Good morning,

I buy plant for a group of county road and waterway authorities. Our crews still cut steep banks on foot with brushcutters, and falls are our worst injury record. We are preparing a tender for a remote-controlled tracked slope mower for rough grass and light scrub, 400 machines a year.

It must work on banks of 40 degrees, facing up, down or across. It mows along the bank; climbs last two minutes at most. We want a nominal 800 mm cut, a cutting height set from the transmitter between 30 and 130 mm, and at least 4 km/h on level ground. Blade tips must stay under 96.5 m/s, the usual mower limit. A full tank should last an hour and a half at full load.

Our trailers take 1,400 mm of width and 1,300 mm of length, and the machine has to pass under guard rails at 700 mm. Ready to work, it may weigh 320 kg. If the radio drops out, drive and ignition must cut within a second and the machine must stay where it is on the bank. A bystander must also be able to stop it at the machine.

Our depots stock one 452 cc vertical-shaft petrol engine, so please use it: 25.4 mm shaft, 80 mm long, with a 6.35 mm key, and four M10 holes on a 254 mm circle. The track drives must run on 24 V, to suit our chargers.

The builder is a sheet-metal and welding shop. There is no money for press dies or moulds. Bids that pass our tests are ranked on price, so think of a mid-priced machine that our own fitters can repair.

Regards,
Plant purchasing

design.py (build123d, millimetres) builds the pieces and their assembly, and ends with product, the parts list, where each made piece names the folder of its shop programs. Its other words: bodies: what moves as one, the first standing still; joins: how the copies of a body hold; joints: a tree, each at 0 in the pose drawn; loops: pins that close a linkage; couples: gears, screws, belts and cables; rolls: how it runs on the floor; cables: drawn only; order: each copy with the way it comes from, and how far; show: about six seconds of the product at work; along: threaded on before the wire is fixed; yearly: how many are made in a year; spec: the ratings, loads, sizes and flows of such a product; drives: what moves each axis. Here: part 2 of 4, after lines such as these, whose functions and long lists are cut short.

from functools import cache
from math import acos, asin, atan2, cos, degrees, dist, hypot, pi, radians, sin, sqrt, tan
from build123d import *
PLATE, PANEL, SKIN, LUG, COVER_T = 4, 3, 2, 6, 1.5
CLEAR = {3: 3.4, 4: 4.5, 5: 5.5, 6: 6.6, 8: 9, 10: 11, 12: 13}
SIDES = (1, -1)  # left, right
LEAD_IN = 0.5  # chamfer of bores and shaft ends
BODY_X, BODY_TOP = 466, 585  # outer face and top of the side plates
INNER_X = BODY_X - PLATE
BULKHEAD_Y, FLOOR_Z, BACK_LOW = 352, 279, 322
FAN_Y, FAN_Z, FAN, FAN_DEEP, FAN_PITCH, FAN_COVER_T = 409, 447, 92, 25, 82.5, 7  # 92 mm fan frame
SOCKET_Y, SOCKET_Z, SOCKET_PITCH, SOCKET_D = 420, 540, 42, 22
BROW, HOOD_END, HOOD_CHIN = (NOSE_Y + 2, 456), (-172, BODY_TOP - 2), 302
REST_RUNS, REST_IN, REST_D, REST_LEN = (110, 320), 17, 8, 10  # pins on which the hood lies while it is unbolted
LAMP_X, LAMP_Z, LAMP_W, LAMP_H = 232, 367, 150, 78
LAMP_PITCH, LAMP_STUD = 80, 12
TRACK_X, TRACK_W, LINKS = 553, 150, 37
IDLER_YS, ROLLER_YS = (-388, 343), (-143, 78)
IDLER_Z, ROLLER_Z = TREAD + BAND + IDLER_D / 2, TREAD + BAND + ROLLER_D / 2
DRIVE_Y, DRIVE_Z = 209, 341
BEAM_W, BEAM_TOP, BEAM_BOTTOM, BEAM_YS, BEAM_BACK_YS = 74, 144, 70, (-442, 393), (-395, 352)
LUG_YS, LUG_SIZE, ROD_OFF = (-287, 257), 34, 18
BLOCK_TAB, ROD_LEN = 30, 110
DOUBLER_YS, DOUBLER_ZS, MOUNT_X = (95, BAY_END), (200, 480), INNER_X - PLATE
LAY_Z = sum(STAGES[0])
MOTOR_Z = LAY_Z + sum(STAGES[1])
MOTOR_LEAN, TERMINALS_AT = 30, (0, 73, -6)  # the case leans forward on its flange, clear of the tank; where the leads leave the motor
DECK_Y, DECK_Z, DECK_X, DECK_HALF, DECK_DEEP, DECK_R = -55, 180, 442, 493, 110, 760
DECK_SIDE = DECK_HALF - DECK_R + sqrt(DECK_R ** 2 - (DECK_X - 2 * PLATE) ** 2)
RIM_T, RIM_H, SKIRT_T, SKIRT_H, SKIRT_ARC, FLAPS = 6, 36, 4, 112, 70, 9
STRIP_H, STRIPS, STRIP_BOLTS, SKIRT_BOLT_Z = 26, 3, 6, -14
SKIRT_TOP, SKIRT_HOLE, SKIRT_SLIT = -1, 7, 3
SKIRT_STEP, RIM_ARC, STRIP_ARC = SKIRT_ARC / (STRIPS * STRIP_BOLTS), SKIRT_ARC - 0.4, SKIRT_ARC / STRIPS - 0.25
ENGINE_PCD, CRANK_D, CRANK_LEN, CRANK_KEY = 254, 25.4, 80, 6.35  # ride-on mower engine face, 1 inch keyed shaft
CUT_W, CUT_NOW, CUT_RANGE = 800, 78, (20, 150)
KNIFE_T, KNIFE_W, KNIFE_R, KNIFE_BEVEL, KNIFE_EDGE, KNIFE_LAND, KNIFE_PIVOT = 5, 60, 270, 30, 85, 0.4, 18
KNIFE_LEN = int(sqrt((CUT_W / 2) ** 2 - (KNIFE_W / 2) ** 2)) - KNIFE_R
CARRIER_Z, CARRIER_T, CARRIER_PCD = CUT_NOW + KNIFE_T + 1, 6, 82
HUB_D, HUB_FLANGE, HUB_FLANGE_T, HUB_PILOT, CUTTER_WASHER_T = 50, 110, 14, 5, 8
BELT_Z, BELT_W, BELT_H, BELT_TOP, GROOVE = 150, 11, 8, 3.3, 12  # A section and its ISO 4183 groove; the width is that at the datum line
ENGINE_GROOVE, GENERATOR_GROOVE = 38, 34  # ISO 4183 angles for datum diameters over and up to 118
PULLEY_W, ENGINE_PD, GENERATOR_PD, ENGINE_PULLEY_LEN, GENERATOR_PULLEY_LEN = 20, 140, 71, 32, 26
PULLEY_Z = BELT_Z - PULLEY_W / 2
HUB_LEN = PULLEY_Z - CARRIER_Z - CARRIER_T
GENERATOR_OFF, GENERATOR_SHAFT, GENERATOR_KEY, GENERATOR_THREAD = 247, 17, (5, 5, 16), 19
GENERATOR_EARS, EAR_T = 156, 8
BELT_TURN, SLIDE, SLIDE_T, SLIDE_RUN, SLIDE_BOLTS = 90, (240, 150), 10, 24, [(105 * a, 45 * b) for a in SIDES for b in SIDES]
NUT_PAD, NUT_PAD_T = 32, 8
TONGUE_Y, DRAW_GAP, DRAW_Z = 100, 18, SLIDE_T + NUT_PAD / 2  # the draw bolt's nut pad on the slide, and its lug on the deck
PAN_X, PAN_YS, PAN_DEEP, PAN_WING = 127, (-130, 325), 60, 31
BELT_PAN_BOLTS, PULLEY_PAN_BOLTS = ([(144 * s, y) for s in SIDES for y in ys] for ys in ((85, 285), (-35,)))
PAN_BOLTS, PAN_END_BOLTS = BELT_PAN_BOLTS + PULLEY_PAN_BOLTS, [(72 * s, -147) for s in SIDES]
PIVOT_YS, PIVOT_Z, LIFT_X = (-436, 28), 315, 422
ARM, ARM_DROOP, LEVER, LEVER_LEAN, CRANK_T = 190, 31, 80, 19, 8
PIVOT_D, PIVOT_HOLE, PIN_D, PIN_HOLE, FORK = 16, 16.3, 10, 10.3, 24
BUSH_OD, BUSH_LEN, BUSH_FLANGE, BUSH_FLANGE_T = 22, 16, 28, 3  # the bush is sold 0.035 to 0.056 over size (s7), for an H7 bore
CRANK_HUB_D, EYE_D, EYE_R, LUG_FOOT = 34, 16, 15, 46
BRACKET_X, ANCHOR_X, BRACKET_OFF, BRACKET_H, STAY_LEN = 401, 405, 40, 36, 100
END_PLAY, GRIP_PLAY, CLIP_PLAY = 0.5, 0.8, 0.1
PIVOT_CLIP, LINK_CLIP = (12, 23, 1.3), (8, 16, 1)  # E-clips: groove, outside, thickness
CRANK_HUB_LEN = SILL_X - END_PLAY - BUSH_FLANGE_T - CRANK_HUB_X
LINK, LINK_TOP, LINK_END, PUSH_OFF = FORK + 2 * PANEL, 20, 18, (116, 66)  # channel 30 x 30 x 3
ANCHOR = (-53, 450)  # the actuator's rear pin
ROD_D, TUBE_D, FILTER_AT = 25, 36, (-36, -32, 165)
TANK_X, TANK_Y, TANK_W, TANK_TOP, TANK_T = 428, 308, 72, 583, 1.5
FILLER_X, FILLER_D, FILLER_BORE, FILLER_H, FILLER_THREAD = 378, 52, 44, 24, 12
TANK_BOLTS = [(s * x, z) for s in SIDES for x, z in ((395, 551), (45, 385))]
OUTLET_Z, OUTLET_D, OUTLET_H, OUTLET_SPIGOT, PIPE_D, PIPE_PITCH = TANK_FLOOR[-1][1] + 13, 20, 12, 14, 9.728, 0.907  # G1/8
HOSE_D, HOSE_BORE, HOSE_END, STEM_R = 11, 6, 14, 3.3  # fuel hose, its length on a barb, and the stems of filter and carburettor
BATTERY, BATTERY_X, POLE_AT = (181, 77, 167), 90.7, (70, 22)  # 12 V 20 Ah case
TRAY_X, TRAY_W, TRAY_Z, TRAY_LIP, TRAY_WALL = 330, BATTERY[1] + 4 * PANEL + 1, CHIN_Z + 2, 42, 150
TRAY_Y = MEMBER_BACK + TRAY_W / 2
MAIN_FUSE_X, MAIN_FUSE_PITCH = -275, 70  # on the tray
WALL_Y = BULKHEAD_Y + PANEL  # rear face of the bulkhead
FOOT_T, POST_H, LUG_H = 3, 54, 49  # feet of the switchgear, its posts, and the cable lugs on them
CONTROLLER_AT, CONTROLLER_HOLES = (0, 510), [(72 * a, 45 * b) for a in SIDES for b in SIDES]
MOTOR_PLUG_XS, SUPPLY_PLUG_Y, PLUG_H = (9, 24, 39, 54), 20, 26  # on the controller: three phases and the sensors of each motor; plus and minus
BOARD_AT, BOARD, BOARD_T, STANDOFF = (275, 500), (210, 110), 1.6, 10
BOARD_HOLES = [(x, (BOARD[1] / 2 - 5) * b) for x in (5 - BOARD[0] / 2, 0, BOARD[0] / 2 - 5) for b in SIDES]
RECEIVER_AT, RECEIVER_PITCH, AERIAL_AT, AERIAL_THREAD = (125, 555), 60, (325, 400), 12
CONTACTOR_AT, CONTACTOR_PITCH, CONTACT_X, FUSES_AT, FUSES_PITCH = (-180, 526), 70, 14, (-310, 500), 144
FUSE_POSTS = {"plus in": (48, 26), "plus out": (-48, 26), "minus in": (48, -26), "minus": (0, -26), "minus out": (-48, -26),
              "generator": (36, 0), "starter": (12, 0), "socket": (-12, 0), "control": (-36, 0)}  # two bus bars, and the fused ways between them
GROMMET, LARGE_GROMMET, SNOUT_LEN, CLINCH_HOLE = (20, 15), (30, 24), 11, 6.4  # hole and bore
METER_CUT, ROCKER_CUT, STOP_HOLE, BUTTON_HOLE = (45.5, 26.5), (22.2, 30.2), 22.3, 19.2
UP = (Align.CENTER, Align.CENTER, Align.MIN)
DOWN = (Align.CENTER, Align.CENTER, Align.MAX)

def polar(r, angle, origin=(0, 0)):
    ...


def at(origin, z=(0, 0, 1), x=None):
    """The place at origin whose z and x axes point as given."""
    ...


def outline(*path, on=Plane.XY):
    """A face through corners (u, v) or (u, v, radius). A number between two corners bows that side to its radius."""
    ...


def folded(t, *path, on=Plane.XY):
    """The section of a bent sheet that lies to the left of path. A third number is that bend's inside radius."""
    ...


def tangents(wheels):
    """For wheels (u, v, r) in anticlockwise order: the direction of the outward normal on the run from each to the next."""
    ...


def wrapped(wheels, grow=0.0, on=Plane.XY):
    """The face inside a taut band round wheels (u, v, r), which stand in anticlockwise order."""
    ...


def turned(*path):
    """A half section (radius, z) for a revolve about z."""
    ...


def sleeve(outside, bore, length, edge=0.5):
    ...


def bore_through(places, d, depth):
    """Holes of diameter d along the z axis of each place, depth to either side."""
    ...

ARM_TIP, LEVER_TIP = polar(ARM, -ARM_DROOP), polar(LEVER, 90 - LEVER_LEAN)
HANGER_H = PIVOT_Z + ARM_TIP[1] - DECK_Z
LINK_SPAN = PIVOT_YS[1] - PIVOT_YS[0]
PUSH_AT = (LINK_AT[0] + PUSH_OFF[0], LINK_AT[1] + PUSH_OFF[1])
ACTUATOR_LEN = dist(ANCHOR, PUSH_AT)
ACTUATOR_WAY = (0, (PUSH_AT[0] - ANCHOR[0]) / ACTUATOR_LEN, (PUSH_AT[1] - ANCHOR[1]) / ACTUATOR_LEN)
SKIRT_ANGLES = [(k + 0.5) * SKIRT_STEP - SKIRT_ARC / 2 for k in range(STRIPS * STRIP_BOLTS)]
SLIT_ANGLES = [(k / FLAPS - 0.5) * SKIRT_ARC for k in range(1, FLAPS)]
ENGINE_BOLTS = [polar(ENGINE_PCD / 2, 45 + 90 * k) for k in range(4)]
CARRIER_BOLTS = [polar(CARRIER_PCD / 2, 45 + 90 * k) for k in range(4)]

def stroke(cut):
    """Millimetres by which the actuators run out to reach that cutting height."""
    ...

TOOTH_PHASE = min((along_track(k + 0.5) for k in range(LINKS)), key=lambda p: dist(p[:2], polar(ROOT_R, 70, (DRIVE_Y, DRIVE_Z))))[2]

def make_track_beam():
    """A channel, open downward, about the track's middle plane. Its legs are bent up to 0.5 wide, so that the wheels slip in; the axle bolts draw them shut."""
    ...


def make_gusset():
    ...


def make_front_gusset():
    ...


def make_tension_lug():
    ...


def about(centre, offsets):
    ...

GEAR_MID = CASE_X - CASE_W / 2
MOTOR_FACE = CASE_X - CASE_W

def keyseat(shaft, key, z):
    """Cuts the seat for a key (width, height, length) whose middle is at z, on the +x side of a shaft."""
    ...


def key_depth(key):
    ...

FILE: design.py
# ======================================================================== lift
def make_bell_crank():
    """z is the pivot; the arm carries the deck, the lever takes the link."""
    with BuildPart() as crank:
        for tip in (ARM_TIP, LEVER_TIP):
            extrude(wrapped([(0, 0, CRANK_HUB_D / 2 + 9), (*tip, EYE_R)]), amount=CRANK_T / 2, both=True)
        fillet(crank.edges().filter_by(Axis.Z).sort_by_distance((*polar(42, (90 - LEVER_LEAN - ARM_DROOP) / 2), 0))[0], 12)
        bore_through([(0, 0, 0)], CRANK_HUB_D + 0.3, CRANK_T)
        bore_through([(*ARM_TIP, 0), (*LEVER_TIP, 0)], EYE_D + 0.3, CRANK_T)
    return crank.part


def make_crank_hub():
    return sleeve(CRANK_HUB_D, BUSH_OD, CRANK_HUB_LEN)


def make_crank_eye():
    return sleeve(EYE_D, PIN_HOLE, FORK - 2 * END_PLAY)


def make_lift_link():
    """A channel over both levers; the origin is its front pin."""
    with BuildPart() as link:
        with BuildSketch(Plane.XZ.offset(LINK_END)):
            with Locations((0, LINK_TOP - LINK / 2)):
                Rectangle(LINK, LINK)
            with Locations((0, LINK_TOP - LINK / 2 - PANEL)):
                Rectangle(FORK, LINK, mode=Mode.SUBTRACT)
        extrude(amount=-LINK_SPAN - 2 * LINK_END)
        bore_through([at((0, y, 0), (1, 0, 0)) for y in (0, LINK_SPAN)], PIN_HOLE, LINK)
    return link.part


def lug_outline(high):
    """About its pin, which stands that high above the foot."""
    half = LUG_FOOT / 2
    return outline((-half, -high), (half, -high), (half, 8 - high), polar(EYE_R, 12), -EYE_R, polar(EYE_R, 168), (-half, 8 - high))


def make_push_lug():
    with BuildPart() as lug:
        extrude(lug_outline(PUSH_OFF[1] - LINK_TOP), amount=PANEL / 2, both=True)
        bore_through([(0, 0, 0)], PIN_HOLE, PANEL)
    return lug.part


def make_hanger_lug():
    """An angle; two of them, toe to toe, are the fork in which a bell crank carries the deck."""
    with BuildPart() as lug:
        extrude(folded(PANEL, (-HANGER_H, LINK / 2), (-HANGER_H, 0), (2 * EYE_R, 0), on=Plane.YZ), amount=LUG_FOOT / 2, both=True)
        extrude(lug_outline(HANGER_H), amount=LINK, mode=Mode.INTERSECT)
        bore_through([(0, 0, 0)], PIN_HOLE, PANEL)
    return lug.part


def pin(d, head, head_t, grip, clip):
    """A headed pin with the groove for its E-clip (DIN 6799); z = 0 is under the head."""
    r, groove, end = d / 2 - 0.02, clip[0], -grip - clip[2] - CLIP_PLAY - 3
    with BuildPart() as part:
        revolve(turned((0, head_t), (head / 2 - 1, head_t), (head / 2, head_t - 1), (head / 2, 0), (r, 0), (r, -grip), (groove / 2, -grip), (groove / 2, end + 3),
                       (r, end + 3), (r, end + 1), (r - 1, end), (0, end)))
    return part.part


PIVOT_GRIP, PIN_GRIP = BODY_X - BRACKET_X + GRIP_PLAY, LINK + GRIP_PLAY


def make_pivot_pin():
    return pin(PIVOT_D, 26, 5, PIVOT_GRIP, PIVOT_CLIP)


def make_link_pin():
    return pin(PIN_D, 16, 3, PIN_GRIP, LINK_CLIP)


def make_anchor_spacer():
    return sleeve(20, PIN_HOLE, INNER_X - LIFT_X - ROD_D / 2 - END_PLAY)


# ---- The actuator, bought whole. Its origin is the rear pin; the rod runs along z, the motor along y.
def make_actuator_housing():
    with BuildPart() as housing:
        with Locations((0, 0, 5)):
            Box(ROD_D, ROD_D, 38)
        with BuildSketch(Plane.XY.offset(24)):
            with Locations((5, 0)):
                RectangleRounded(60, 50, 10)
        extrude(amount=58)
        with Locations((0, 0, 82)):
            Cylinder(TUBE_D / 2, 100, align=UP)
            Cylinder(ROD_D / 2 + 0.05, 100, align=UP, mode=Mode.SUBTRACT)
        bore_through([at((0, 0, 0), (1, 0, 0)), at((0, 0, 0), (0, 1, 0))], PIN_HOLE, ROD_D)
    return housing.part


def make_actuator_motor():
    with BuildPart() as motor:
        with Locations(at((20, 25, 53), (0, 1, 0))):
            Cylinder(28, 92, align=UP)
        fillet(motor.edges().sort_by(Axis.Y)[-1], 4)
        with Locations(at((20, 117, 53), (0, 1, 0))):
            Cylinder(10, 3, align=UP)
    return motor.part


def make_actuator_rod():
    with BuildPart() as rod:
        with Locations((0, 0, ACTUATOR_LEN + 14)):
            Cylinder(ROD_D / 2, ACTUATOR_LEN + 14 - 82 + round(stroke(CUT_RANGE[0])) - 1, align=DOWN)
        chamfer(rod.edges().sort_by(Axis.Z)[-1], 2)
        with Locations(*[(s * (FORK - END_PLAY), 0, ACTUATOR_LEN) for s in SIDES]):  # flats for the fork
            Box(FORK, ROD_D, 48, mode=Mode.SUBTRACT)
        bore_through([at((0, 0, ACTUATOR_LEN), (1, 0, 0))], PIN_HOLE, ROD_D)
    return rod.part


def make_filter_clip():
    """Two spring rings: one round the actuator's tube, one round the fuel filter."""
    with BuildPart() as clip:
        with BuildSketch():
            Circle(TUBE_D / 2 + 2.5)
            with Locations(FILTER_AT[:2]):
                Circle(17)
            Rectangle(hypot(*FILTER_AT[:2]), 8, rotation=degrees(atan2(FILTER_AT[1], FILTER_AT[0])), align=(Align.MIN, Align.CENTER))
            Circle(TUBE_D / 2, mode=Mode.SUBTRACT)
            with Locations(FILTER_AT[:2]):
                Circle(15, mode=Mode.SUBTRACT)
        extrude(amount=5, both=True)
    return clip.part


def make_fuel_filter():
    with BuildPart() as body:
        revolve(turned((0, -36), (STEM_R, -36), (STEM_R, -22), (15, -18, 3), (15, 18, 3), (STEM_R, 22), (STEM_R, 36), (0, 36)))
    return body.part


# ======================================================================== deck, with its origin on the cutter's axis in the top face
def make_deck():
    flat, low = DECK_X - 2 * PLATE, -DECK_DEEP
    with BuildPart() as deck:
        extrude(folded(PLATE, (DECK_X, low), (DECK_X, 0), (-DECK_X, 0), (-DECK_X, low), on=Plane.XZ), amount=DECK_SIDE, both=True)
        fillet(deck.edges().filter_by(Axis.X).group_by(Axis.Z)[0], 8)
        extrude(outline((flat, DECK_SIDE), -DECK_R, (-flat, DECK_SIDE), (-flat, -DECK_SIDE), -DECK_R, (flat, -DECK_SIDE)), amount=-PLATE)
        with BuildSketch():
            Circle(36)
            with Locations(*ENGINE_BOLTS):
                Circle(CLEAR[10] / 2)
            with Locations(Rot(0, 0, BELT_TURN)):
                with Locations((0, GENERATOR_OFF)):
                    SlotCenterToCenter(SLIDE_RUN + 2, 46, rotation=90)
                with Locations(*about((0, GENERATOR_OFF), SLIDE_BOLTS), *PAN_BOLTS, *PAN_END_BOLTS):
                    Circle(CLEAR[8] / 2)
        extrude(amount=-PLATE, mode=Mode.SUBTRACT)
    return deck.part


def make_engine_doubler():
    with BuildPart() as doubler:
        with BuildSketch():
            RectangleRounded(226, 226, 20)
            Circle(36, mode=Mode.SUBTRACT)
            with Locations(*ENGINE_BOLTS):
                Circle(CLEAR[10] / 2, mode=Mode.SUBTRACT)
        extrude(amount=-PLATE)
    return doubler.part


def make_nut_pad():
    """Welded on where a sheet is too thin for an M8 thread."""
    with BuildPart() as pad:
        with BuildSketch():
            RectangleRounded(NUT_PAD, NUT_PAD, 4)
            Circle(4, mode=Mode.SUBTRACT)
        extrude(amount=NUT_PAD_T)
    return pad.part


def on_arc(r, angle, z):
    """A place on a rolled strip about z, at that angle from -y; its z axis points outward."""
    return at((*polar(r, angle - 90), z), (*polar(1, angle - 90), 0), (0, 0, 1))


def rolled(r, t, arc, top, high):
    """The section of a strip of inside radius r at the start of its arc."""
    return Rot(0, 0, -90 - arc / 2) * turned((r, top), (r, top - high), (r + t, top - high), (r + t, top))


def make_deck_rim():
    with BuildPart() as rim:
        revolve(rolled(DECK_R - RIM_T, RIM_T, RIM_ARC, -PLATE, RIM_H), revolution_arc=RIM_ARC)
        bore_through([on_arc(DECK_R, a, SKIRT_BOLT_Z) for a in SKIRT_ANGLES], 6, 2 * RIM_T)
    return rim.part


def make_skirt():
    with BuildPart() as skirt:
        revolve(rolled(DECK_R, SKIRT_T, SKIRT_ARC, SKIRT_TOP, SKIRT_H), revolution_arc=SKIRT_ARC)
        bore_through([on_arc(DECK_R, a, SKIRT_BOLT_Z) for a in SKIRT_ANGLES], SKIRT_HOLE, 2 * SKIRT_T)
        with Locations(*[on_arc(DECK_R, a, SKIRT_TOP - SKIRT_H) for a in SLIT_ANGLES]):
            Box(2 * (SKIRT_H - RIM_H), SKIRT_SLIT, 4 * SKIRT_T, mode=Mode.SUBTRACT)
    return skirt.part


def make_clamp_strip():
    with BuildPart() as strip:
        revolve(rolled(DECK_R + SKIRT_T, PANEL, STRIP_ARC, SKIRT_BOLT_Z + STRIP_H / 2, STRIP_H), revolution_arc=STRIP_ARC)
        bore_through([on_arc(DECK_R + SKIRT_T, (k - (STRIP_BOLTS - 1) / 2) * SKIRT_STEP, SKIRT_BOLT_Z) for k in range(STRIP_BOLTS)], SKIRT_HOLE, 2 * PANEL)
    return strip.part


def pan(end, bolts, end_bolts=()):
    """Half of the guard under the deck, from the crankshaft to y = end; it comes off past the cutter's hub. z = 0 is the deck's underside."""
    way, wing = (1 if end > 0 else -1), PAN_X + PAN_WING
    wall = [(way * 0.5, -PAN_DEEP), (end, -PAN_DEEP), *([(end, -SKIN), (end + way * PAN_WING, -SKIN)] if end_bolts else [(end, -1)])]
    with BuildPart() as guard:
        extrude(folded(SKIN, (-wing, -SKIN), (-PAN_X, -SKIN), (-PAN_X, -PAN_DEEP), (PAN_X, -PAN_DEEP), (PAN_X, -SKIN), (wing, -SKIN), on=Plane.XZ.offset(-way * 0.5)),
                amount=abs(end) - 0.5 - 3 * SKIN, dir=(0, way, 0))
        extrude(folded(SKIN, *wall[::way], on=Plane.YZ), amount=PAN_X - 3 * SKIN, both=True)
        bore_through([(0, 0, -PAN_DEEP)], HUB_D + 6, SKIN)
        bore_through([(*p, 0) for p in (*bolts, *end_bolts)], CLEAR[8], SKIN)
    return guard.part


def make_belt_pan():
    return pan(PAN_YS[1], BELT_PAN_BOLTS)


def make_pulley_pan():
    return pan(PAN_YS[0], PULLEY_PAN_BOLTS, PAN_END_BOLTS)


def make_generator_slide():
    """The draw bolt pulls it by its tongue along the slots, to set the belt's tension."""
    with BuildPart() as slide:
        with BuildSketch():
            RectangleRounded(*SLIDE, 12)
            RectangleRounded(NUT_PAD + 12, TONGUE_Y + 6, 5, align=(Align.CENTER, Align.MIN))
            Circle(21, mode=Mode.SUBTRACT)
            with Locations(*SLIDE_BOLTS):
                SlotCenterToCenter(SLIDE_RUN, CLEAR[8], rotation=90, mode=Mode.SUBTRACT)
            with GridLocations(GENERATOR_EARS, 1, 2, 1):
                Circle(4, mode=Mode.SUBTRACT)
        extrude(amount=SLIDE_T)
    return slide.part


def make_draw_lug():
    """Stands on the deck, under the head of the draw bolt."""
    with BuildPart() as lug:
        extrude(lug_outline(DRAW_Z), amount=LUG)
        bore_through([(0, 0, 0)], CLEAR[8], LUG)
    return lug.part


def keyway_depth(bore, key):
    return round(bore / 2 + key[1] - key_depth(key) + 0.3, 1)


def keyed_bore(bore, key, low, high):
    """A bore with a lead-in at both ends, and its keyway on the +x side."""
    r = bore / 2
    revolve(turned((0, low), (r + LEAD_IN, low), (r, low + LEAD_IN), (r, high - LEAD_IN), (r + LEAD_IN, high), (0, high)), mode=Mode.SUBTRACT)
    with Locations((0, 0, low)):
        Box(keyway_depth(bore, key), key[0], high - low, align=(Align.MIN, Align.CENTER, Align.MIN), mode=Mode.SUBTRACT)


ENGINE_KEY = (CRANK_KEY, CRANK_KEY, 62)


def groove_half(angle, deep):
    """Half the width of a belt groove, that far under the pulley's rim."""
    return BELT_W / 2 + (BELT_TOP - deep) * tan(radians(angle / 2))


def pulley(pitch_d, angle, hub, length, bore, key):
    r, mid, top, root = pitch_d / 2 + BELT_TOP, PULLEY_W / 2, groove_half(angle, 0), groove_half(angle, GROOVE)
    with BuildPart() as sheave:
        revolve(turned((0, 0), (r - 0.5, 0), (r, 0.5), (r, mid - top), (r - GROOVE, mid - root), (r - GROOVE, mid + root), (r, mid + top),
                       (r, PULLEY_W - 0.5), (r - 0.5, PULLEY_W), (hub / 2, PULLEY_W), (hub / 2, length - 0.5), (hub / 2 - 0.5, length), (0, length)))
        keyed_bore(bore, key, 0, length)
    return sheave.part


def make_engine_pulley():
    return pulley(ENGINE_PD, ENGINE_GROOVE, HUB_D, ENGINE_PULLEY_LEN, CRANK_D, ENGINE_KEY)


def make_generator_pulley():
    return pulley(GENERATOR_PD, GENERATOR_GROOVE, 32, GENERATOR_PULLEY_LEN, GENERATOR_SHAFT, GENERATOR_KEY)


def make_belt():
    """Its flanks close as it bends; they have the mean angle of the two grooves all round"""
    pulleys = [(0, 0, ENGINE_PD / 2), (0, GENERATOR_OFF, GENERATOR_PD / 2)]
    top, root = (groove_half((ENGINE_GROOVE + GENERATOR_GROOVE) / 2, deep) for deep in (0, BELT_H))
    section = outline((BELT_TOP, top), (BELT_TOP - BELT_H, root), (BELT_TOP - BELT_H, -root), (BELT_TOP, -top),
                      on=Plane((0, -ENGINE_PD / 2, 0), x_dir=(0, -1, 0), z_dir=(-1, 0, 0)))
    with BuildPart() as belt:
        sweep(Rot(0, 0, tangents(pulleys)[0] + 90) * section, wrapped(pulleys).outer_wire())
    return belt.part


def make_cutter_hub():
    """z = 0 is the face on the carrier."""
    with BuildPart() as hub:
        revolve(turned((0, -HUB_PILOT), (HUB_D / 2 - 0.55, -HUB_PILOT), (HUB_D / 2 - 0.05, 0.5 - HUB_PILOT), (HUB_D / 2 - 0.05, 0), (HUB_FLANGE / 2, 0), (HUB_FLANGE / 2, HUB_FLANGE_T - 0.5),
                       (HUB_FLANGE / 2 - 0.5, HUB_FLANGE_T), (HUB_D / 2, HUB_FLANGE_T, 2), (HUB_D / 2, HUB_LEN - 0.5), (HUB_D / 2 - 0.5, HUB_LEN), (0, HUB_LEN)))
        keyed_bore(CRANK_D, ENGINE_KEY, -HUB_PILOT, HUB_LEN)
        bore_through([(*p, 0) for p in CARRIER_BOLTS], 10, HUB_FLANGE_T)
    return hub.part


def make_cutter_washer():
    return sleeve(46, 11.5, CUTTER_WASHER_T, 0)


def make_knife_carrier():
    with BuildPart() as carrier:
        for k in range(4):
            extrude(wrapped([(0, 0, 46), (*polar(KNIFE_R, 90 * k), 28)]), amount=CARRIER_T)
        fillet(carrier.edges().filter_by(Axis.Z).filter_by(lambda e: hypot(e.center().X, e.center().Y) < 100), 30)
        bore_through([(0, 0, 0)], HUB_D + 0.2, CARRIER_T)
        bore_through([(*p, 0) for p in CARRIER_BOLTS], CLEAR[10], CARRIER_T)
        bore_through([(*polar(KNIFE_R, 90 * k), 0) for k in range(4)], 12.2, CARRIER_T)
    return carrier.part


def make_knife():
    """Swings on its bolt; both edges are bevelled on top, so that it cuts either way."""
    half, land = KNIFE_W / 2, KNIFE_LAND
    run = KNIFE_T / tan(radians(KNIFE_BEVEL))
    with BuildPart() as knife:
        extrude(outline((-half, -half, half - 5), (KNIFE_LEN, -half), (KNIFE_LEN, half), (-half, half, half - 5)), amount=KNIFE_T)
        for s in SIDES:
            extrude(outline((s * half, land), (s * half, land + KNIFE_T), (s * (half - run), land + KNIFE_T), on=Plane.YZ.offset(KNIFE_LEN)), amount=-KNIFE_EDGE, mode=Mode.SUBTRACT)
        bore_through([(0, 0, 0)], KNIFE_PIVOT + 0.3, KNIFE_T)
    return knife.part


KNIFE_SHOULDER, KNIFE_HEAD, KNIFE_FLATS, KNIFE_SHANK, KNIFE_PLAIN = KNIFE_T + 1.2, (34, 5), 27, 23, 3.5


def make_knife_bolt():
    """A shoulder bolt, M12, with two flats on a thin head; z = 0 is the shoulder's face on the carrier."""
    r, under = KNIFE_HEAD[0] / 2, -KNIFE_SHOULDER
    with BuildPart() as bolt:
        revolve(turned((0, under - KNIFE_HEAD[1]), (r - 1, under - KNIFE_HEAD[1]), (r, under - KNIFE_HEAD[1] + 1), (r, under), (KNIFE_PIVOT / 2, under), (KNIFE_PIVOT / 2, 0),
                       (6, 0), (6, KNIFE_SHANK - 1.2), (4.8, KNIFE_SHANK), (0, KNIFE_SHANK)))
        Box(2 * r, KNIFE_FLATS, 4 * KNIFE_SHANK, mode=Mode.INTERSECT)
    return bolt.part


# ---- The engine, bought whole. Its origin is the middle of its mounting face; the cylinder points forward.
CYLINDER_X, CYLINDER_Z, CASE_TOP, SHROUD_TOP, SCREEN_R = 35, 118, 190, 290, 100
MUFFLER_AT, CLEANER_AT, DIPSTICK_AT, STARTER_AT = (-138, -205, 100), (205, -125, 222), (145, 112), (-152, 55)
HEAD_Y, ENGINE_PLUG_AT = -262, (-20, 125, 120)
CRANK_SHOULDER = PULLEY_Z + ENGINE_PULLEY_LEN - DECK_Z


def make_crankcase():
    with BuildPart() as case:
        Cylinder(112, 70, align=UP)
        with Locations(*ENGINE_BOLTS):
            Cylinder(19, 70, align=UP)
        with PolarLocations(110, 8, 22.5):
            Cylinder(11, 70, align=UP)
        with BuildSketch(Plane.XY.offset(62)):
            RectangleRounded(232, 250, 70)
        extrude(amount=CASE_TOP - 62)
        with Locations(at((CYLINDER_X, -110, CYLINDER_Z), (0, -1, 0))):
            Cylinder(54, 110, align=UP)
        with BuildSketch(*[Plane((CYLINDER_X, -134 - 10 * k, CYLINDER_Z), x_dir=(1, 0, 0), z_dir=(0, -1, 0)) for k in range(8)]):
            RectangleRounded(138, 140, 18)
        extrude(amount=3)
        with BuildSketch(Plane((CYLINDER_X, -214, CYLINDER_Z - 6), x_dir=(1, 0, 0), z_dir=(0, -1, 0))):
            RectangleRounded(132, 152, 14)
        extrude(amount=48)
        with Locations(ENGINE_PLUG_AT):  # plug of the engine's own loom
            Box(30, 32, 22)
        Cylinder(35, 6, align=DOWN)  # pilot, with the oil seal
        Cylinder(17.55, 2 * CASE_TOP, mode=Mode.SUBTRACT)
        bore_through([(*p, 0) for p in ENGINE_BOLTS], 10, 28)
    return case.part

def make_valve_cover():
    with BuildPart() as cover:
        with BuildSketch(Plane((CYLINDER_X, HEAD_Y, CYLINDER_Z), x_dir=(1, 0, 0), z_dir=(0, -1, 0))):
            RectangleRounded(104, 104, 14)
        extrude(amount=26)
        fillet(cover.edges().group_by(Axis.Y)[0], 8)
        with Locations(at((CYLINDER_X, HEAD_Y, CYLINDER_Z), (0, -1, 0))), GridLocations(104, 104, 2, 2):
            Cylinder(9, 9, align=UP)
            Cylinder(5.5, 10.2, align=UP)
        with BuildSketch(Plane((CYLINDER_X, HEAD_Y, CYLINDER_Z), x_dir=(1, 0, 0), z_dir=(0, -1, 0))), GridLocations(104, 104, 2, 2):  # screw heads
            RegularPolygon(4, 6, major_radius=False)
        extrude(amount=15.5)
    return cover.part


def make_head_plate():
    """Hangs on the cylinder head, under the valve cover."""
    with BuildPart() as plate:
        extrude(outline((30, 56), (30, 40, 7), (64, 40, 4), (70, 26, 5), (92, 26, 5), (100, 40), (100, 56), on=Plane.XZ.offset(-HEAD_Y)), amount=2)
    return plate.part


def make_air_baffle():
    """Leads the cooling air along the cylinder's left side."""
    with BuildPart() as baffle:
        extrude(outline((-245, 114), (-245, 38, 6), (-128, 50, 6), (-128, 114), on=Plane.YZ.offset(CYLINDER_X + 69)), amount=1.5)
    return baffle.part


def make_engine_shroud():
    with BuildPart() as shroud:
        extrude(wrapped([(0, 0, 148), (-10, -205, 52), (80, -205, 52)], on=Plane.XY.offset(CASE_TOP)), amount=80)
        fillet(shroud.edges().group_by(Axis.Z)[-1], 28)
        revolve(turned((0, CASE_TOP), (116, CASE_TOP), (116, 268), (110, SHROUD_TOP), (0, SHROUD_TOP)))
        with Locations((0, 0, CASE_TOP)):
            Cylinder(SCREEN_R - 4, SHROUD_TOP, align=UP, mode=Mode.SUBTRACT)
    return shroud.part


def make_fan_screen():
    with BuildPart() as screen:
        with BuildSketch(Plane.XY.offset(SHROUD_TOP + 24)):
            for r in range(SCREEN_R - 12, 20, -10):
                Circle(r + 6, mode=Mode.ADD)
                Circle(r + 1, mode=Mode.SUBTRACT)
            Circle(22)
            with PolarLocations(SCREEN_R / 2 + 7, 16):
                Rectangle(SCREEN_R - 18, 3)
        extrude(amount=4)
        revolve(turned((SCREEN_R - 4, SHROUD_TOP), (SCREEN_R, SHROUD_TOP), (SCREEN_R, SHROUD_TOP + 28, 3), (SCREEN_R - 4, SHROUD_TOP + 28)))
        with Locations((0, 0, SHROUD_TOP + 13)), PolarLocations(SCREEN_R - 2, 48, 3.75):
            Box(8, 5, 14, mode=Mode.SUBTRACT)
    return screen.part


def make_crankshaft():
    """With flywheel and cooling fan."""
    with BuildPart() as shaft:
        r = CRANK_D / 2 - 0.01
        revolve(turned((0, -CRANK_LEN), (r - 1, -CRANK_LEN), (r, 1 - CRANK_LEN), (r, CRANK_SHOULDER), (17.5, CRANK_SHOULDER), (17.5, CASE_TOP + 0.2),
                       (90, CASE_TOP + 0.2), (90, CASE_TOP + 40), (0, CASE_TOP + 40)))
        with Locations((0, 0, CASE_TOP + 40)), PolarLocations(68, 14):
            Box(40, 3, 40, align=UP)
        keyseat(CRANK_D, ENGINE_KEY, (CRANK_SHOULDER - CRANK_LEN) / 2)
        bore_through([(0, 0, -CRANK_LEN)], 11.11, 28)
    return shaft.part


def make_air_cleaner():
    with BuildPart() as box:
        with Locations(CLEANER_AT):
            Box(112, 190, 104)
        fillet(box.edges(), 24)
    return box.part


def make_carburettor():
    x, y, z = CLEANER_AT
    with BuildPart() as carb:
        with Locations(at((CYLINDER_X + 66, -238, 135), (1, 0, 0))):
            Cylinder(16, 114, align=UP)
        with Locations(at((x + 10, -250, 135), (0, 1, 0))):
            Cylinder(19, 150, align=UP)
        with Locations((x + 10, -80, 143)):
            Box(50, 56, 54)
        with Locations((x + 10, -80, 116)):  # float bowl
            Cylinder(23, 36, align=DOWN)
        with Locations(at((x + 10, -52, 150), (0, 1, 0))):  # choke solenoid
            Cylinder(14, 50, align=UP)
        with Locations(at((x + 35, -80, 130), (1, 0, 0))):  # fuel inlet
            Cylinder(STEM_R, 16, align=UP)
    return carb.part


def make_muffler():
    x, y, z = MUFFLER_AT
    with BuildPart() as muffler:
        with Locations(MUFFLER_AT):
            Box(110, 150, 116)
        fillet(muffler.edges(), 26)
        with Locations(at((CYLINDER_X - 66, -238, 78), (-1, 0, 0))):
            Cylinder(17, 70, align=UP)
        with Locations(at((x - 50, y, z), (-1, 0, 0))):
            Cylinder(12, 30, align=UP)
        with Locations(at((x - 60, y, z), (-1, 0, 0))):
            Cylinder(10, 20, align=UP, mode=Mode.SUBTRACT)
    return muffler.part


def make_muffler_guard():
    x, y, z = MUFFLER_AT
    with BuildPart() as guard:
        with BuildSketch(*[Plane((x, y, z + h)) for h in (-66, -28, 28, 66)]):
            RectangleRounded(138, 178, 16)
            RectangleRounded(131, 171, 12.5, mode=Mode.SUBTRACT)
        extrude(amount=1.75, both=True)
        with Locations(*[(x + u, y - 89, z) for u in (-48, -16, 16, 48)], *[(x - 69, y + v, z) for v in (-64, -30, 30, 64)]):
            Cylinder(2, 146)
        with Locations((x, y - 75, z - 28), (x, y - 75, z + 28)):  # stays on the muffler
            Box(16, 11.5, 3, align=(Align.CENTER, Align.MAX, Align.CENTER))
        with Locations(at((x + 69, -238, 78), (1, 0, 0))):  # open round the exhaust pipe
            Cylinder(20, 16, mode=Mode.SUBTRACT)
    return guard.part


def make_starter():
    with BuildPart() as starter:
        with Locations((*STARTER_AT, CASE_TOP)):
            Cylinder(35, 130, align=DOWN)
        with Locations((STARTER_AT[0], STARTER_AT[1] + 48, CASE_TOP - 20)):  # solenoid
            Cylinder(20, 70, align=DOWN)
    return starter.part


def make_dipstick_tube():
    with BuildPart() as tube:
        with Locations((*DIPSTICK_AT, 20)):
            Cylinder(15, 245, align=UP)
        with Locations(at((*polar(ENGINE_PCD / 2 + 19, 45), 40), (*polar(1, 45), 0), (0, 0, 1))):
            Box(24, 60, 32, align=UP)
    return tube.part


def make_dipstick_cap():
    with BuildPart() as cap:
        with Locations((*DIPSTICK_AT, 265)):
            Cylinder(22, 20, align=UP)
            with PolarLocations(24, 12):
                Cylinder(4, 20, align=UP, mode=Mode.SUBTRACT)
    return cap.part


# ---- Other bought units
GENERATOR_FACE = DECK_Z + SLIDE_T


def make_generator():
    with BuildPart() as case:
        Cylinder(63, 140, align=UP)
        fillet(case.edges().sort_by(Axis.Z)[-1], 14)
        with Locations((0, 0, 18), (0, 0, 88)), PolarLocations(63, 20, 9):
            Box(8, 7, 30, align=UP, mode=Mode.SUBTRACT)
        with BuildSketch():
            SlotCenterToCenter(GENERATOR_EARS, 26)
        extrude(amount=EAR_T)
        Cylinder(20.9, SLIDE_T, align=DOWN)
        with Locations((-25, 20, 140), (25, 20, 140)):  # terminals
            Cylinder(4, 12, align=UP)
        bore_through([(s * GENERATOR_EARS / 2, 0, 0) for s in SIDES], CLEAR[8], EAR_T)
        bore_through([(0, 0, 50)], 24.1, 75)
        bore_through([(0, 0, 65)], 91, 35)
    return case.part


def make_generator_rotor():
    r, end = GENERATOR_SHAFT / 2 - 0.01, PULLEY_Z + 1 - GENERATOR_FACE
    shoulder, tip = end - 1 + GENERATOR_PULLEY_LEN, end - 1 - GENERATOR_THREAD
    with BuildPart() as rotor:
        revolve(turned((0, tip), (5, tip), (6, tip + 1), (6, end), (r - 0.5, end), (r, end + 0.5), (r, shoulder), (12, shoulder), (12, 30.2), (45, 30.2), (45, 99.8), (12, 99.8), (12, 120), (0, 120)))
        keyseat(GENERATOR_SHAFT, GENERATOR_KEY, (end + shoulder) / 2)
    return rotor.part


def make_lamp_base():
    with BuildPart() as base:
        with BuildSketch():
            RectangleRounded(LAMP_W, LAMP_H, 26)
        extrude(amount=5)
        with BuildSketch(Plane.XY.offset(5)):  # the rim that the lens is sealed onto
            RectangleRounded(LAMP_W - 4, LAMP_H - 4, 24)
            RectangleRounded(LAMP_W - 8, LAMP_H - 8, 22, mode=Mode.SUBTRACT)
        extrude(amount=5)
        for y in (15, -2):  # two rows of LEDs, and the fluted strip below them
            with BuildSketch(Plane.XY.offset(5)):
                with Locations((0, y)):
                    SlotOverall(104, 13)
            extrude(amount=14)
            with Locations((0, y, 19)), GridLocations(14, 1, 7, 1):
                Box(7, 4, 3, mode=Mode.SUBTRACT)
        with Locations((0, -24, 5)):
            Box(88, 20, 12, align=UP)
        with Locations((0, -24, 17)), GridLocations(1, 5, 1, 3):
            Box(88, 1.5, 2, mode=Mode.SUBTRACT)
        with GridLocations(LAMP_PITCH, 1, 2, 1):  # M5 studs
            Cylinder(2.5, LAMP_STUD, align=DOWN)
        Cylinder(6, 8, align=DOWN)
    return base.part


def make_lamp_light_guide():
    with BuildPart() as guide:
        with BuildSketch(Plane.XY.offset(5)):
            RectangleRounded(LAMP_W - 8, LAMP_H - 8, 22)
            RectangleRounded(LAMP_W - 36, LAMP_H - 30, 10, mode=Mode.SUBTRACT)
            with Locations((0, -30)):
                Rectangle(92, 30, mode=Mode.SUBTRACT)
        extrude(amount=12)
        fillet(guide.edges().group_by(Axis.Z)[-1], 3)
    return guide.part


def make_lamp_lens():
    with BuildPart() as lens:
        with BuildSketch(Plane.XY.offset(5)):
            RectangleRounded(LAMP_W, LAMP_H, 26)
        extrude(amount=17)
        fillet(lens.edges().group_by(Axis.Z)[-1], 7)
        offset(amount=-2, openings=lens.faces().sort_by(Axis.Z)[0])
    return lens.part


def make_fuel_cap():
    """z = 0 is its seal, on the neck."""
    with BuildPart() as cap:
        revolve(turned((0, 0), (FILLER_D / 2, 0), (FILLER_D / 2, -10), (38, -10), (38, -2, 3), (24, 6, 10), (0, 6)))
        with BuildSketch(Plane.XY.offset(6)):  # flap over the lock
            RectangleRounded(32, 22, 6)
        extrude(amount=3)
    return cap.part


TAP_LEN, TAP_THREAD, TAP_BALL, TAP_NECK, TAP_TOP = 39, 7, 8.4, 15.5, 25
ELBOW_BODY, ELBOW_K, ELBOW_TAIL, ELBOW_THREAD = 11, 6.6, 17, 8
ALONG_X = Location((0, 0, 0), (0, 90, 0))


def make_fuel_tap():
    """The passage runs along x from the male end, with the ball at the origin and the stem along z."""
    end = TAP_LEN / 2
    with BuildPart() as body:
        with Locations(ALONG_X):
            Cylinder(PIPE_D / 2, TAP_LEN)
        with BuildSketch(Plane.YZ.offset(TAP_THREAD - end)):
            Circle(8)
        extrude(amount=TAP_LEN - TAP_THREAD)
        for start, long in ((TAP_THREAD - end, 5), (end - 9.5, 9.5)):
            with BuildSketch(Plane.YZ.offset(start)):
                RegularPolygon(8.5, 6, major_radius=False)
            extrude(amount=long)
        Cylinder(5, TAP_NECK, align=UP)
        bore_through([ALONG_X], 6, end)
        bore_through([Pos(end, 0, 0) * ALONG_X], PIPE_D, TAP_THREAD + 0.5)
        Sphere(TAP_BALL / 2 + 0.15, mode=Mode.SUBTRACT)
        Cylinder(2.6, TAP_TOP, align=UP, mode=Mode.SUBTRACT)
    return body.part


def make_fuel_tap_handle():
    with BuildPart() as handle:
        Sphere(TAP_BALL / 2)
        Cylinder(2.5, TAP_TOP, align=UP)
        bore_through([ALONG_X], 6, TAP_BALL)
        with BuildSketch(Plane.XY.offset(TAP_NECK + 0.3)):
            Circle(5)
            SlotOverall(22, 5.5)
        extrude(amount=TAP_TOP - TAP_NECK - 0.3)
    return handle.part


def make_hose_elbow():
    with BuildPart() as elbow:
        Box(ELBOW_BODY, ELBOW_BODY, 1.1 * ELBOW_BODY, align=UP)
        chamfer(elbow.edges().filter_by(Axis.Z), 1.1)
        Cylinder(PIPE_D / 2, ELBOW_THREAD, align=DOWN)
        with Locations(Pos(ELBOW_BODY / 2, 0, ELBOW_K) * ALONG_X):
            Cylinder(3, ELBOW_TAIL / 5, align=UP)
            with Locations(*[(0, 0, k * ELBOW_TAIL / 5) for k in range(1, 5)]):  # barbs
                Cone(3.5, 2.9, ELBOW_TAIL / 5, align=UP)
        with Locations((0, 0, ELBOW_K + 2.5)):
            Cylinder(2.1, ELBOW_K + 2.5 + ELBOW_THREAD, align=DOWN, mode=Mode.SUBTRACT)
        with Locations(Pos(0, 0, ELBOW_K) * ALONG_X):
            Cylinder(2, ELBOW_BODY + ELBOW_TAIL, align=UP, mode=Mode.SUBTRACT)
    return elbow.part


def make_hose_clip():
    with BuildPart() as clip:
        with BuildSketch():
            Circle(HOSE_D / 2 + 0.7)
            with Locations((HOSE_D / 2 + 2.5, 0)), GridLocations(1, 4, 1, 2):  # ears for the pliers
                Rectangle(6, 0.7)
            Circle(HOSE_D / 2 - 0.1, mode=Mode.SUBTRACT)
        extrude(amount=3.5, both=True)
    return clip.part


def make_battery():
    with BuildPart() as battery:
        Box(*BATTERY, align=UP)
        fillet(battery.edges().filter_by(Axis.Z), 4)
        fillet(battery.edges().group_by(Axis.Z)[-1], 2.5)
        with Locations(*[(s * POLE_AT[0], POLE_AT[1], BATTERY[2]) for s in SIDES]):
            Cylinder(7, 12, align=UP)
    return battery.part


def make_motor_controller():
    with BuildPart() as box:
        Box(160, 112, FOOT_T, align=UP)
        Box(126, 112, 40, align=UP)
        with Locations((0, 0, 40)), GridLocations(10, 1, 13, 1):
            Box(3, 112, 12, align=UP)
        bore_through([(*p, 0) for p in CONTROLLER_HOLES], CLEAR[5], FOOT_T)
        with Locations(*[(s * x, -56, PLUG_H) for s in SIDES for x in MOTOR_PLUG_XS]):
            Box(12, 20, 14)
        with Locations(*[(63, s * SUPPLY_PLUG_Y, PLUG_H) for s in SIDES], (-63, 0, PLUG_H)):  # supply, and the pulse inputs
            Box(20, 16, 16)
    return box.part


def make_control_board():
    with BuildPart() as board:
        with BuildSketch():
            RectangleRounded(*BOARD, 3)
            with Locations(*BOARD_HOLES):
                Circle(1.6, mode=Mode.SUBTRACT)
        extrude(amount=BOARD_T)
    return board.part


def footed(size, pitch, screw, posts=()):
    """A box on a foot with two screw holes, and its terminal posts."""
    with BuildPart() as box:
        Box(*size, align=UP)
        fillet(box.edges().filter_by(Axis.Z), 4)
        with BuildSketch():
            SlotCenterToCenter(pitch, 14)
        extrude(amount=FOOT_T)
        bore_through([(s * pitch / 2, 0, 0) for s in SIDES], CLEAR[screw], FOOT_T)
        if posts:
            with Locations(*posts):
                Cylinder(4, POST_H, align=UP)
    return box.part


def make_receiver():
    return footed((46, 28, 15), RECEIVER_PITCH, 4)


def make_aerial():
    """A low dome on top of the tail cover, with a free view all round."""
    with BuildPart() as aerial:
        revolve(turned((0, -10), (AERIAL_THREAD / 2, -10), (AERIAL_THREAD / 2, 0), (23, 0), (22, 15, 7), (0, 15)))
    return aerial.part


def make_contactor():
    return footed((50, 44, 40), CONTACTOR_PITCH, 5, [(s * CONTACT_X, 0) for s in SIDES])


def make_fuse_block():
    return footed((124, 76, 40), FUSES_PITCH, 5, list(FUSE_POSTS.values()))


def make_main_fuse():
    return footed((52, 26, 40), MAIN_FUSE_PITCH, 5, [(s * CONTACT_X, 0) for s in SIDES])


def make_fan_frame():
    with BuildPart() as frame:
        with BuildSketch():
            RectangleRounded(FAN, FAN, 5)
            Circle(FAN / 2 - 2, mode=Mode.SUBTRACT)
            with GridLocations(FAN_PITCH, FAN_PITCH, 2, 2):
                Circle(2.15, mode=Mode.SUBTRACT)
        extrude(amount=FAN_DEEP)
        with BuildSketch():
            Circle(18)
            Rectangle(FAN - 2, 5)
            Rectangle(5, FAN - 2)
        extrude(amount=3)
        Cylinder(4, 18, align=UP)
    return frame.part


def make_fan_rotor():
    with BuildPart() as rotor:
        with Locations((0, 0, 3.2)):
            Cylinder(18, 20, align=UP)
            Cylinder(4.05, 15, align=UP, mode=Mode.SUBTRACT)
        with Locations((0, 0, 13.5)), PolarLocations(28, 7):
            Box(26, 1.2, 20, rotation=(50, 0, 0))
    return rotor.part


def make_fan_filter():
    with BuildPart() as cover:
        with BuildSketch():
            RectangleRounded(FAN + 2, FAN + 2, 4)
            with GridLocations(FAN_PITCH, FAN_PITCH, 2, 2):
                Circle(2.25, mode=Mode.SUBTRACT)
            with GridLocations(5.5, 1, 13, 1):
                Rectangle(2, 76, mode=Mode.SUBTRACT)
        extrude(amount=FAN_COVER_T)
    return cover.part


def make_charging_socket():
    with BuildPart() as socket:
        with BuildSketch():
            SlotCenterToCenter(SOCKET_PITCH, 12)
            RectangleRounded(32, 28, 6)
        extrude(amount=3)
        with BuildSketch():
            RectangleRounded(30, 24, 6)
        extrude(amount=11)
        with Locations(at((0, 13, 8), (1, 0, 0))):  # the cap's hinge
            Cylinder(3.5, 26)
        Cylinder(SOCKET_D / 2, 22, align=DOWN)
        bore_through([(s * SOCKET_PITCH / 2, 0, 0) for s in SIDES], CLEAR[4], 3)
    return socket.part


def snap_in(cut, bezel, deep):
    """A panel unit with a bezel, and a barb on two sides that catches behind the panel."""
    w = cut[0] / 2 - 0.1
    with BuildPart() as unit:
        Box(*bezel, align=UP)
        Box(2 * w, cut[1] - 0.2, deep, align=DOWN)
        extrude(outline((-w - 0.6, -COVER_T), (-w, -10), (w, -10), (w + 0.6, -COVER_T), on=Plane.XZ), amount=4, both=True)
    return unit.part


def make_voltmeter():
    with BuildPart() as meter:
        add(snap_in(METER_CUT, (48, 29, 2.5), 20))
        with Locations((0, 0, 2.5)):
            Box(38, 19, 1.2, mode=Mode.SUBTRACT)
    return meter.part


def make_switch_body():
    return snap_in(ROCKER_CUT, (25, 32, 2), 26)


def make_switch_rocker():
    with BuildPart() as rocker:
        extrude(outline((-12, 2), (12, 2), (12, 4), (0, 4.5), (-12, 8), on=Plane.YZ), amount=9, both=True)
    return rocker.part


STOP_COLLAR, STOP_RISE, STOP_NECK, STOP_DEEP = (29.5, 11), 39, 13, 47


def make_stop_button():
    with BuildPart() as body:
        Cylinder(STOP_COLLAR[0] / 2, STOP_COLLAR[1], align=UP)
        fillet(body.edges().group_by(Axis.Z)[-1], 1.2)
        Cylinder(11, STOP_NECK, align=DOWN)
        bore_through([(0, 0, STOP_COLLAR[1])], 18.34, 6)
    return body.part


def make_stop_head():
    with BuildPart() as head:
        revolve(turned((0, STOP_COLLAR[1] - 0.8), (9.02, STOP_COLLAR[1] - 0.8), (9.02, 20), (15, 20, 1.5), (15, STOP_RISE, 9.5), (0, STOP_RISE)))
        with BuildSketch(Plane.XY.offset(STOP_RISE)):  # arrows that show the way to release it
            for angle in (0, 120, 240):
                SlotArc(CenterArc((0, 0), 5.7, angle, 60), 1.05)
                with Locations(polar(5.7, angle)):
                    RegularPolygon(2.1, 3, rotation=angle + 30)
        extrude(amount=-0.7, mode=Mode.SUBTRACT)
    return head.part


def make_stop_nut():
    with BuildPart() as collar, Locations((0, 0, -SKIN)):
        Cylinder(14.5, 6, align=DOWN)
        with PolarLocations(14.5, 12):
            Cylinder(1.45, 6, align=DOWN, mode=Mode.SUBTRACT)
        Cylinder(11, 6, align=DOWN, mode=Mode.SUBTRACT)
    return collar.part


def make_stop_contacts():
    with BuildPart() as contacts:
        with BuildSketch(Plane.XY.offset(-STOP_NECK)):
            RectangleRounded(STOP_COLLAR[0], STOP_COLLAR[0], 2)
        extrude(amount=-6)
        with Locations((0, 0, -STOP_DEEP)):
            with GridLocations(10, 1, 2, 1):
                Box(9.7, 38, STOP_DEEP - STOP_NECK - 6, align=UP)
            with GridLocations(10, 38, 2, 2), Locations((0, 0, 8)):  # wire entries
                Box(4.5, 12, 4.5, mode=Mode.SUBTRACT)
            with GridLocations(10, 28, 2, 2):  # sunk terminal screws
                Cylinder(3.25, 6, mode=Mode.SUBTRACT)
                with Locations((0, 0, 1)):
                    Cylinder(2.75, 2.4, align=UP)
                    Box(5.5, 1, 1.6, mode=Mode.SUBTRACT)
    return contacts.part


def make_push_button():
    with BuildPart() as button:
        revolve(turned((0, -32), (9.5, -32), (9.5, 0), (11, 0), (11, 1), (10, 2), (7.6, 2), (7.6, 1.4), (7.2, 1.4), (7.2, 2.3), (0, 2.3)))
    return button.part


def sleeve_grommet(hole, bore):
    """Its tapered lip leads it in and catches behind the wall; its snout takes the tie."""
    r, snout = hole / 2, bore / 2 + 1.5
    with BuildPart() as grommet:
        revolve(turned((bore / 2, -PANEL - 4), (r - 1, -PANEL - 4), (r + 0.8, -PANEL), (r, -PANEL), (r, 0), (r + 2.5, 0), (r + 2.5, 2, 0.8),
                       (snout, 2), (snout, SNOUT_LEN), (bore / 2, SNOUT_LEN)))
    return grommet.part


def snout_tie(bore):
    """Squeezes a grommet's snout onto its cables, so that the wall takes their pull."""
    r = bore / 2 + 1.2
    with BuildPart() as tie:
        Cylinder(r + 1.3, 4.8)
        with Locations((-r - 0.3, 0, 0)):
            Box(5.6, 8, 7.9, align=(Align.MAX, Align.CENTER, Align.CENTER))
        Cylinder(r, 4.8, mode=Mode.SUBTRACT)
    return tie.part


def clipped(d):
    """How far from the wall a weld-on clip holds the middle of a lead of that diameter."""
    return d / 2 + 1.1


def weld_clip(d, leads=1):
    """A soft steel strip, bent shut by hand over leads that lie side by side; the first is at x = 0."""
    r, last = clipped(d), (1 - leads) * d
    with BuildPart() as clip:
        extrude(folded(1, (last - r - 11, 0), (r, 0, d / 2), (r, 2 * r, d / 2), (last - r + 0.6, 2 * r, d / 2), (last - r - 3.4, 3), on=Plane.XZ), amount=6, both=True)
    return clip.part


def make_rest_pin():
    with BuildPart() as rest:
        Cylinder(REST_D / 2, REST_LEN, align=UP)
        chamfer(rest.edges().sort_by(Axis.Z)[-1], LEAD_IN)
    return rest.part


# ======================================================================== standard parts
HEX = {4: (7, 2.8, 3.2), 5: (8, 3.5, 4.7), 6: (10, 4, 5.2), 8: (13, 5.3, 6.8), 10: (16, 6.4, 8.4), 11.11: (15.9, 7, 0), 12: (18, 7.5, 10.8)}  # flats, head, nut
FLANGED = {6: (10, 6.6, 14.2, 1.1), 8: (13, 8.1, 18, 1.2), 10: (15, 9.2, 22.3, 1.5)}  # DIN 6921: flats, head, flange, its edge
LOCK_COLLAR = {4: 1.8, 5: 1.5, 6: 1.8, 8: 2.4, 10: 3, 12: 3.6}
PAN_HEAD = {3: (5.6, 2.4), 4: (8, 3.1), 5: (9.5, 3.7)}


def hexagon(flats, high):
    with BuildPart() as head:
        with BuildSketch():
            RegularPolygon(flats / 2, 6, major_radius=False)
        extrude(amount=high)
        Cone(flats / 2 + 1.25 * high, 0.49 * flats, high, align=UP, mode=Mode.INTERSECT)
    return head.part


def shank(d, length):
    return turned((0, 0), (0, -length), (0.42 * d, -length), (d / 2, 0.08 * d - length), (d / 2, 0))


@cache
def hex_bolt(d, length):
    with BuildPart() as bolt:
        add(hexagon(*HEX[d][:2]))
        revolve(shank(d, length))
    return bolt.part


@cache
def flange_bolt(d, length):
    flats, head, flange, edge = FLANGED[d]
    with BuildPart() as bolt:
        add(hexagon(flats, head))
        revolve(turned((0, 0), (flange / 2, 0), (flange / 2, edge), (0.48 * flats, edge + 0.22 * (flange - flats)), (0, edge + 0.22 * (flange - flats))))
        revolve(shank(d, length))
    return bolt.part


@cache
def pan_screw(d, length):
    head, high = PAN_HEAD[d]
    with BuildPart() as screw:
        revolve(turned((0, 0), (head / 2, 0), (head / 2, high, 0.55 * high), (0, high)))
        revolve(shank(d, length))
        with Locations((0, 0, high)), PolarLocations(0, 2, angular_range=180):
            Box(head / 2, d / 5, high, mode=Mode.SUBTRACT)
    return screw.part


@cache
def nut(d, collar=0.0):
    flats, _, high = HEX[d]
    with BuildPart() as part:
        add(hexagon(flats, high))
        if collar:
            Cylinder(0.45 * flats, high + collar, align=UP)
        bore_through([(0, 0, 0)], d, high + collar)
    return part.part


def lock_nut(d):
    return nut(d, LOCK_COLLAR[d])


@cache
def stud(d, length):
    """Self-clinching; z = 0 is its flush head."""
    with BuildPart() as part:
        revolve(turned((0, 0), (d / 2, 0), (d / 2, length - 0.12 * d), (0.38 * d, length), (0, length)))
    return part.part


def make_clinch_nut():
    with BuildPart() as part:
        revolve(turned((2.5, -0.9), (CLINCH_HOLE / 2, -0.9), (CLINCH_HOLE / 2, 0), (4.35, 0), (4.35, 2), (2.5, 2)))
    return part.part


@cache
def ring(outside, bore, high):
    return sleeve(outside, bore, high, 0)


def panel_nut(d, flats, high):
    with BuildPart() as part:
        add(hexagon(flats, high))
        bore_through([(0, 0, 0)], d, high)
    return part.part


def e_clip(groove, outside, t):
    with BuildPart() as clip:
        with BuildSketch():
            Circle(outside / 2)
            Circle(groove / 2, mode=Mode.SUBTRACT)
            Polygon((0, -0.42 * groove), (0.3 * groove, -0.42 * groove), (outside / 2, -0.5 * groove), (outside / 2, 0.5 * groove), (0.3 * groove, 0.42 * groove), (0, 0.42 * groove),
                    align=None, mode=Mode.SUBTRACT)
        extrude(amount=t)
    return clip.part


def parallel_key(shaft, key):
    """Lies in its seat on the +x side of a shaft along z."""
    with BuildPart() as part:
        with Locations((shaft / 2 - key_depth(key), 0, 0)):
            Box(key[1], key[0], key[2], align=(Align.MIN, Align.CENTER, Align.CENTER))
    return part.part


def make_tension_rod():
    with BuildPart() as rod:
        revolve(shank(10, ROD_LEN))
    return rod.part


def make_bush():
    with BuildPart() as bush:
        r, low = PIVOT_D / 2, BUSH_FLANGE_T - BUSH_LEN
        revolve(turned((r, low), (BUSH_OD / 2 - 0.5, low), (BUSH_OD / 2, low + 0.5), (BUSH_OD / 2, 0), (BUSH_FLANGE / 2, 0), (BUSH_FLANGE / 2, BUSH_FLANGE_T), (r, BUSH_FLANGE_T)))
    return bush.part


def make_standoff():
    with BuildPart() as post:
        add(hexagon(5.5, STANDOFF))
        revolve(shank(3, 5))
        bore_through([(0, 0, STANDOFF)], 3, 7)
    return post.part


# ======================================================================== places
X, Y, Z = (1, 0, 0), (0, 1, 0), (0, 0, 1)
BELOW, AHEAD = (0, 0, -1), (0, -1, 0)


def across(s, x, y, z, way=1, turn=0):
    """A place on side s whose z axis points outboard (way = 1) or inboard; its x axis is turned from +y toward +z."""
    return at((s * x, y, z), (s * way, 0, 0), (0, *polar(1, turn)))


def lifted(place, z):
    return place * Pos(0, 0, z)


def on_wall(x, z, off=0.0):
    """A place on the bulkhead's rear face; its y axis points up."""
    return at((x, WALL_Y + off, z), Y, (-1, 0, 0))


def on_deck(x, y, z):
    return Pos(x, DECK_Y + y, z)


def under_deck(x, y, z):
    return at((x, DECK_Y + y, z), BELOW)


def on_belt(x, y, z, flip=0):
    """A place in the belt drive's axes; flip = 180 turns its z axis down."""
    return on_deck(0, 0, z) * Rot(0, 0, BELT_TURN) * Pos(x, y, 0) * Rot(flip, 0, 0)


DECK = on_deck(0, 0, DECK_Z)
TRAY = Pos(0, TRAY_Y, TRAY_Z + PANEL)  # the middle of its floor
IDLERS = [across(1, s * TRACK_X, y, IDLER_Z) for s in SIDES for y in IDLER_YS]
ROLLERS = [across(1, s * TRACK_X, y, ROLLER_Z) for s in SIDES for y in ROLLER_YS]
WHEELS = IDLERS + ROLLERS
WHEEL_ENDS = [w * Rot(flip, 0, 0) for w in WHEELS for flip in (0, 180)]
# The idlers' tensioners: (side, end, face of the beam); each rod points to the middle of the beam
TENSIONERS = [(s, k, way) for s in SIDES for k in (0, 1) for way in SIDES]
BLOCKS = [at((s * TRACK_X + way * BEAM_W / 2, IDLER_YS[k], IDLER_Z), (way, 0, 0), (0, 1 - 2 * k, 0)) for s, k, way in TENSIONERS]
LUG_FACES = [at((s * TRACK_X + way * (BEAM_W / 2 + ROD_OFF), LUG_YS[k] + f * LUG / 2, IDLER_Z), (0, f, 0)) for s, k, way in TENSIONERS for f in (2 * k - 1, 1 - 2 * k)]
AXLE_SEATS = [lifted(p, BEAM_W / 2 + PLATE * (k < len(BLOCKS))) for k, p in enumerate(WHEEL_ENDS)]
FLANGES = [across(s, MOUNT_X, DRIVE_Y, DRIVE_Z, turn=90 - 90 * s) for s in SIDES]
GEARMOTORS = [p * Rot(0, 0, s * MOTOR_LEAN) for s, p in zip(SIDES, FLANGES)]
LAYSHAFTS = [p * Pos(0, LAY_Z, GEAR_MID) for p in GEARMOTORS]
OUTPUTS = [across(s, MOUNT_X, DRIVE_Y, DRIVE_Z, turn=TOOTH_PHASE) for s in SIDES]
MOTORS = [p * Pos(0, MOTOR_Z, MOTOR_FACE) for p in GEARMOTORS]
PIVOTS = [(s, y) for s in SIDES for y in PIVOT_YS]
CRANK_EYES = [(s, y + tip[0], PIVOT_Z + tip[1]) for s, y in PIVOTS for tip in (ARM_TIP, LEVER_TIP)]
ACTUATORS = [at((LIFT_X, *ANCHOR), ACTUATOR_WAY, (0, ACTUATOR_WAY[2], -ACTUATOR_WAY[1])), at((-LIFT_X, *ANCHOR), ACTUATOR_WAY, X)]
RODS = [at((s * LIFT_X, *ANCHOR), ACTUATOR_WAY, X) for s in SIDES]
DECK_ENDS = [DECK * Rot(0, 0, turn) * Pos(0, DECK_R - DECK_HALF, 0) for turn in (0, 180)]
STRIP_TURNS = [Rot(0, 0, (k - 1) * SKIRT_ARC / STRIPS) for k in range(STRIPS)]
KNIVES = [on_deck(0, 0, 0) * Rot(0, 0, 90 * k) * Pos(KNIFE_R, 0, 0) for k in range(4)]
GENERATOR = on_belt(0, GENERATOR_OFF, GENERATOR_FACE)
DRAW = on_belt(0, GENERATOR_OFF + TONGUE_Y, DECK_Z + DRAW_Z, -90)  # on the draw bolt's axis, in the outer face of its nut pad
DECK_PADS = [on_belt(x, GENERATOR_OFF + y, DECK_Z - PLATE, 180) for x, y in SLIDE_BOLTS] + [on_belt(x, y, DECK_Z) for x, y in PAN_BOLTS]
NUT_PADS = [*DECK_PADS, lifted(DRAW, -NUT_PAD_T), *[at((x, BULKHEAD_Y, z), AHEAD) for x, z in TANK_BOLTS]]
TANK = Pos(0, TANK_Y, TANK_TOP)
OUTLET = TANK * at((0, -TANK_W / 2, OUTLET_Z), AHEAD)
FUEL_TAP = at(lifted(OUTLET, OUTLET_H - TAP_THREAD + TAP_LEN / 2).position, Z, AHEAD)
ELBOW = at((FUEL_TAP * Pos(TAP_LEN / 2 + 1.5, 0, 0)).position, AHEAD)
FILTER = RODS[0] * Pos(FILTER_AT)
# The barbs of the fuel line, each from its root: elbow, filter inlet, filter outlet, carburettor
BARBS = [ELBOW * Pos(ELBOW_BODY / 2 + 3, 0, ELBOW_K) * ALONG_X, lifted(FILTER, -22) * Rot(180, 0, 0), lifted(FILTER, 22), DECK * at((CLEANER_AT[0] + 37, -80, 130), X)]
LAMPS = [at((s * LAMP_X, BROW[0], LAMP_Z), AHEAD) for s in SIDES]
LAMP_SEATS = [at((s * LAMP_X + a * LAMP_PITCH / 2, BROW[0] + SKIN, LAMP_Z), Y) for s in SIDES for a in SIDES]
FANS = [at((x, FAN_Y, FAN_Z), X) for x in (INNER_X - FAN_DEEP, -INNER_X)]  # both blow to the right: in through the filter, out through the round vent
# The actuators' bolts: (place under the head, grip)
EYE_BOLTS = [(across(s, x, *p), grip) for x, p, grip in ((BODY_X, ANCHOR, BODY_X - ANCHOR_X), (LIFT_X + LINK / 2, PUSH_AT, LINK)) for s in SIDES]
EYE_WASHERS = [lifted(p, -grip) * Rot(180, 0, 0) for p, grip in EYE_BOLTS]
# The link pins, from under their heads; those of the rear levers go in from inboard, as no window faces them
LINK_PINS = [across(s, LIFT_X + way * LINK / 2, y, z, way, -90) for (s, y, z), way in zip(CRANK_EYES, (1, 1, 1, -1) * 2)]

if __name__ == "__main__":
    beam, gusset_plate, front_gusset, tension_lug = make_track_beam(), make_gusset(), make_front_gusset(), make_tension_lug()
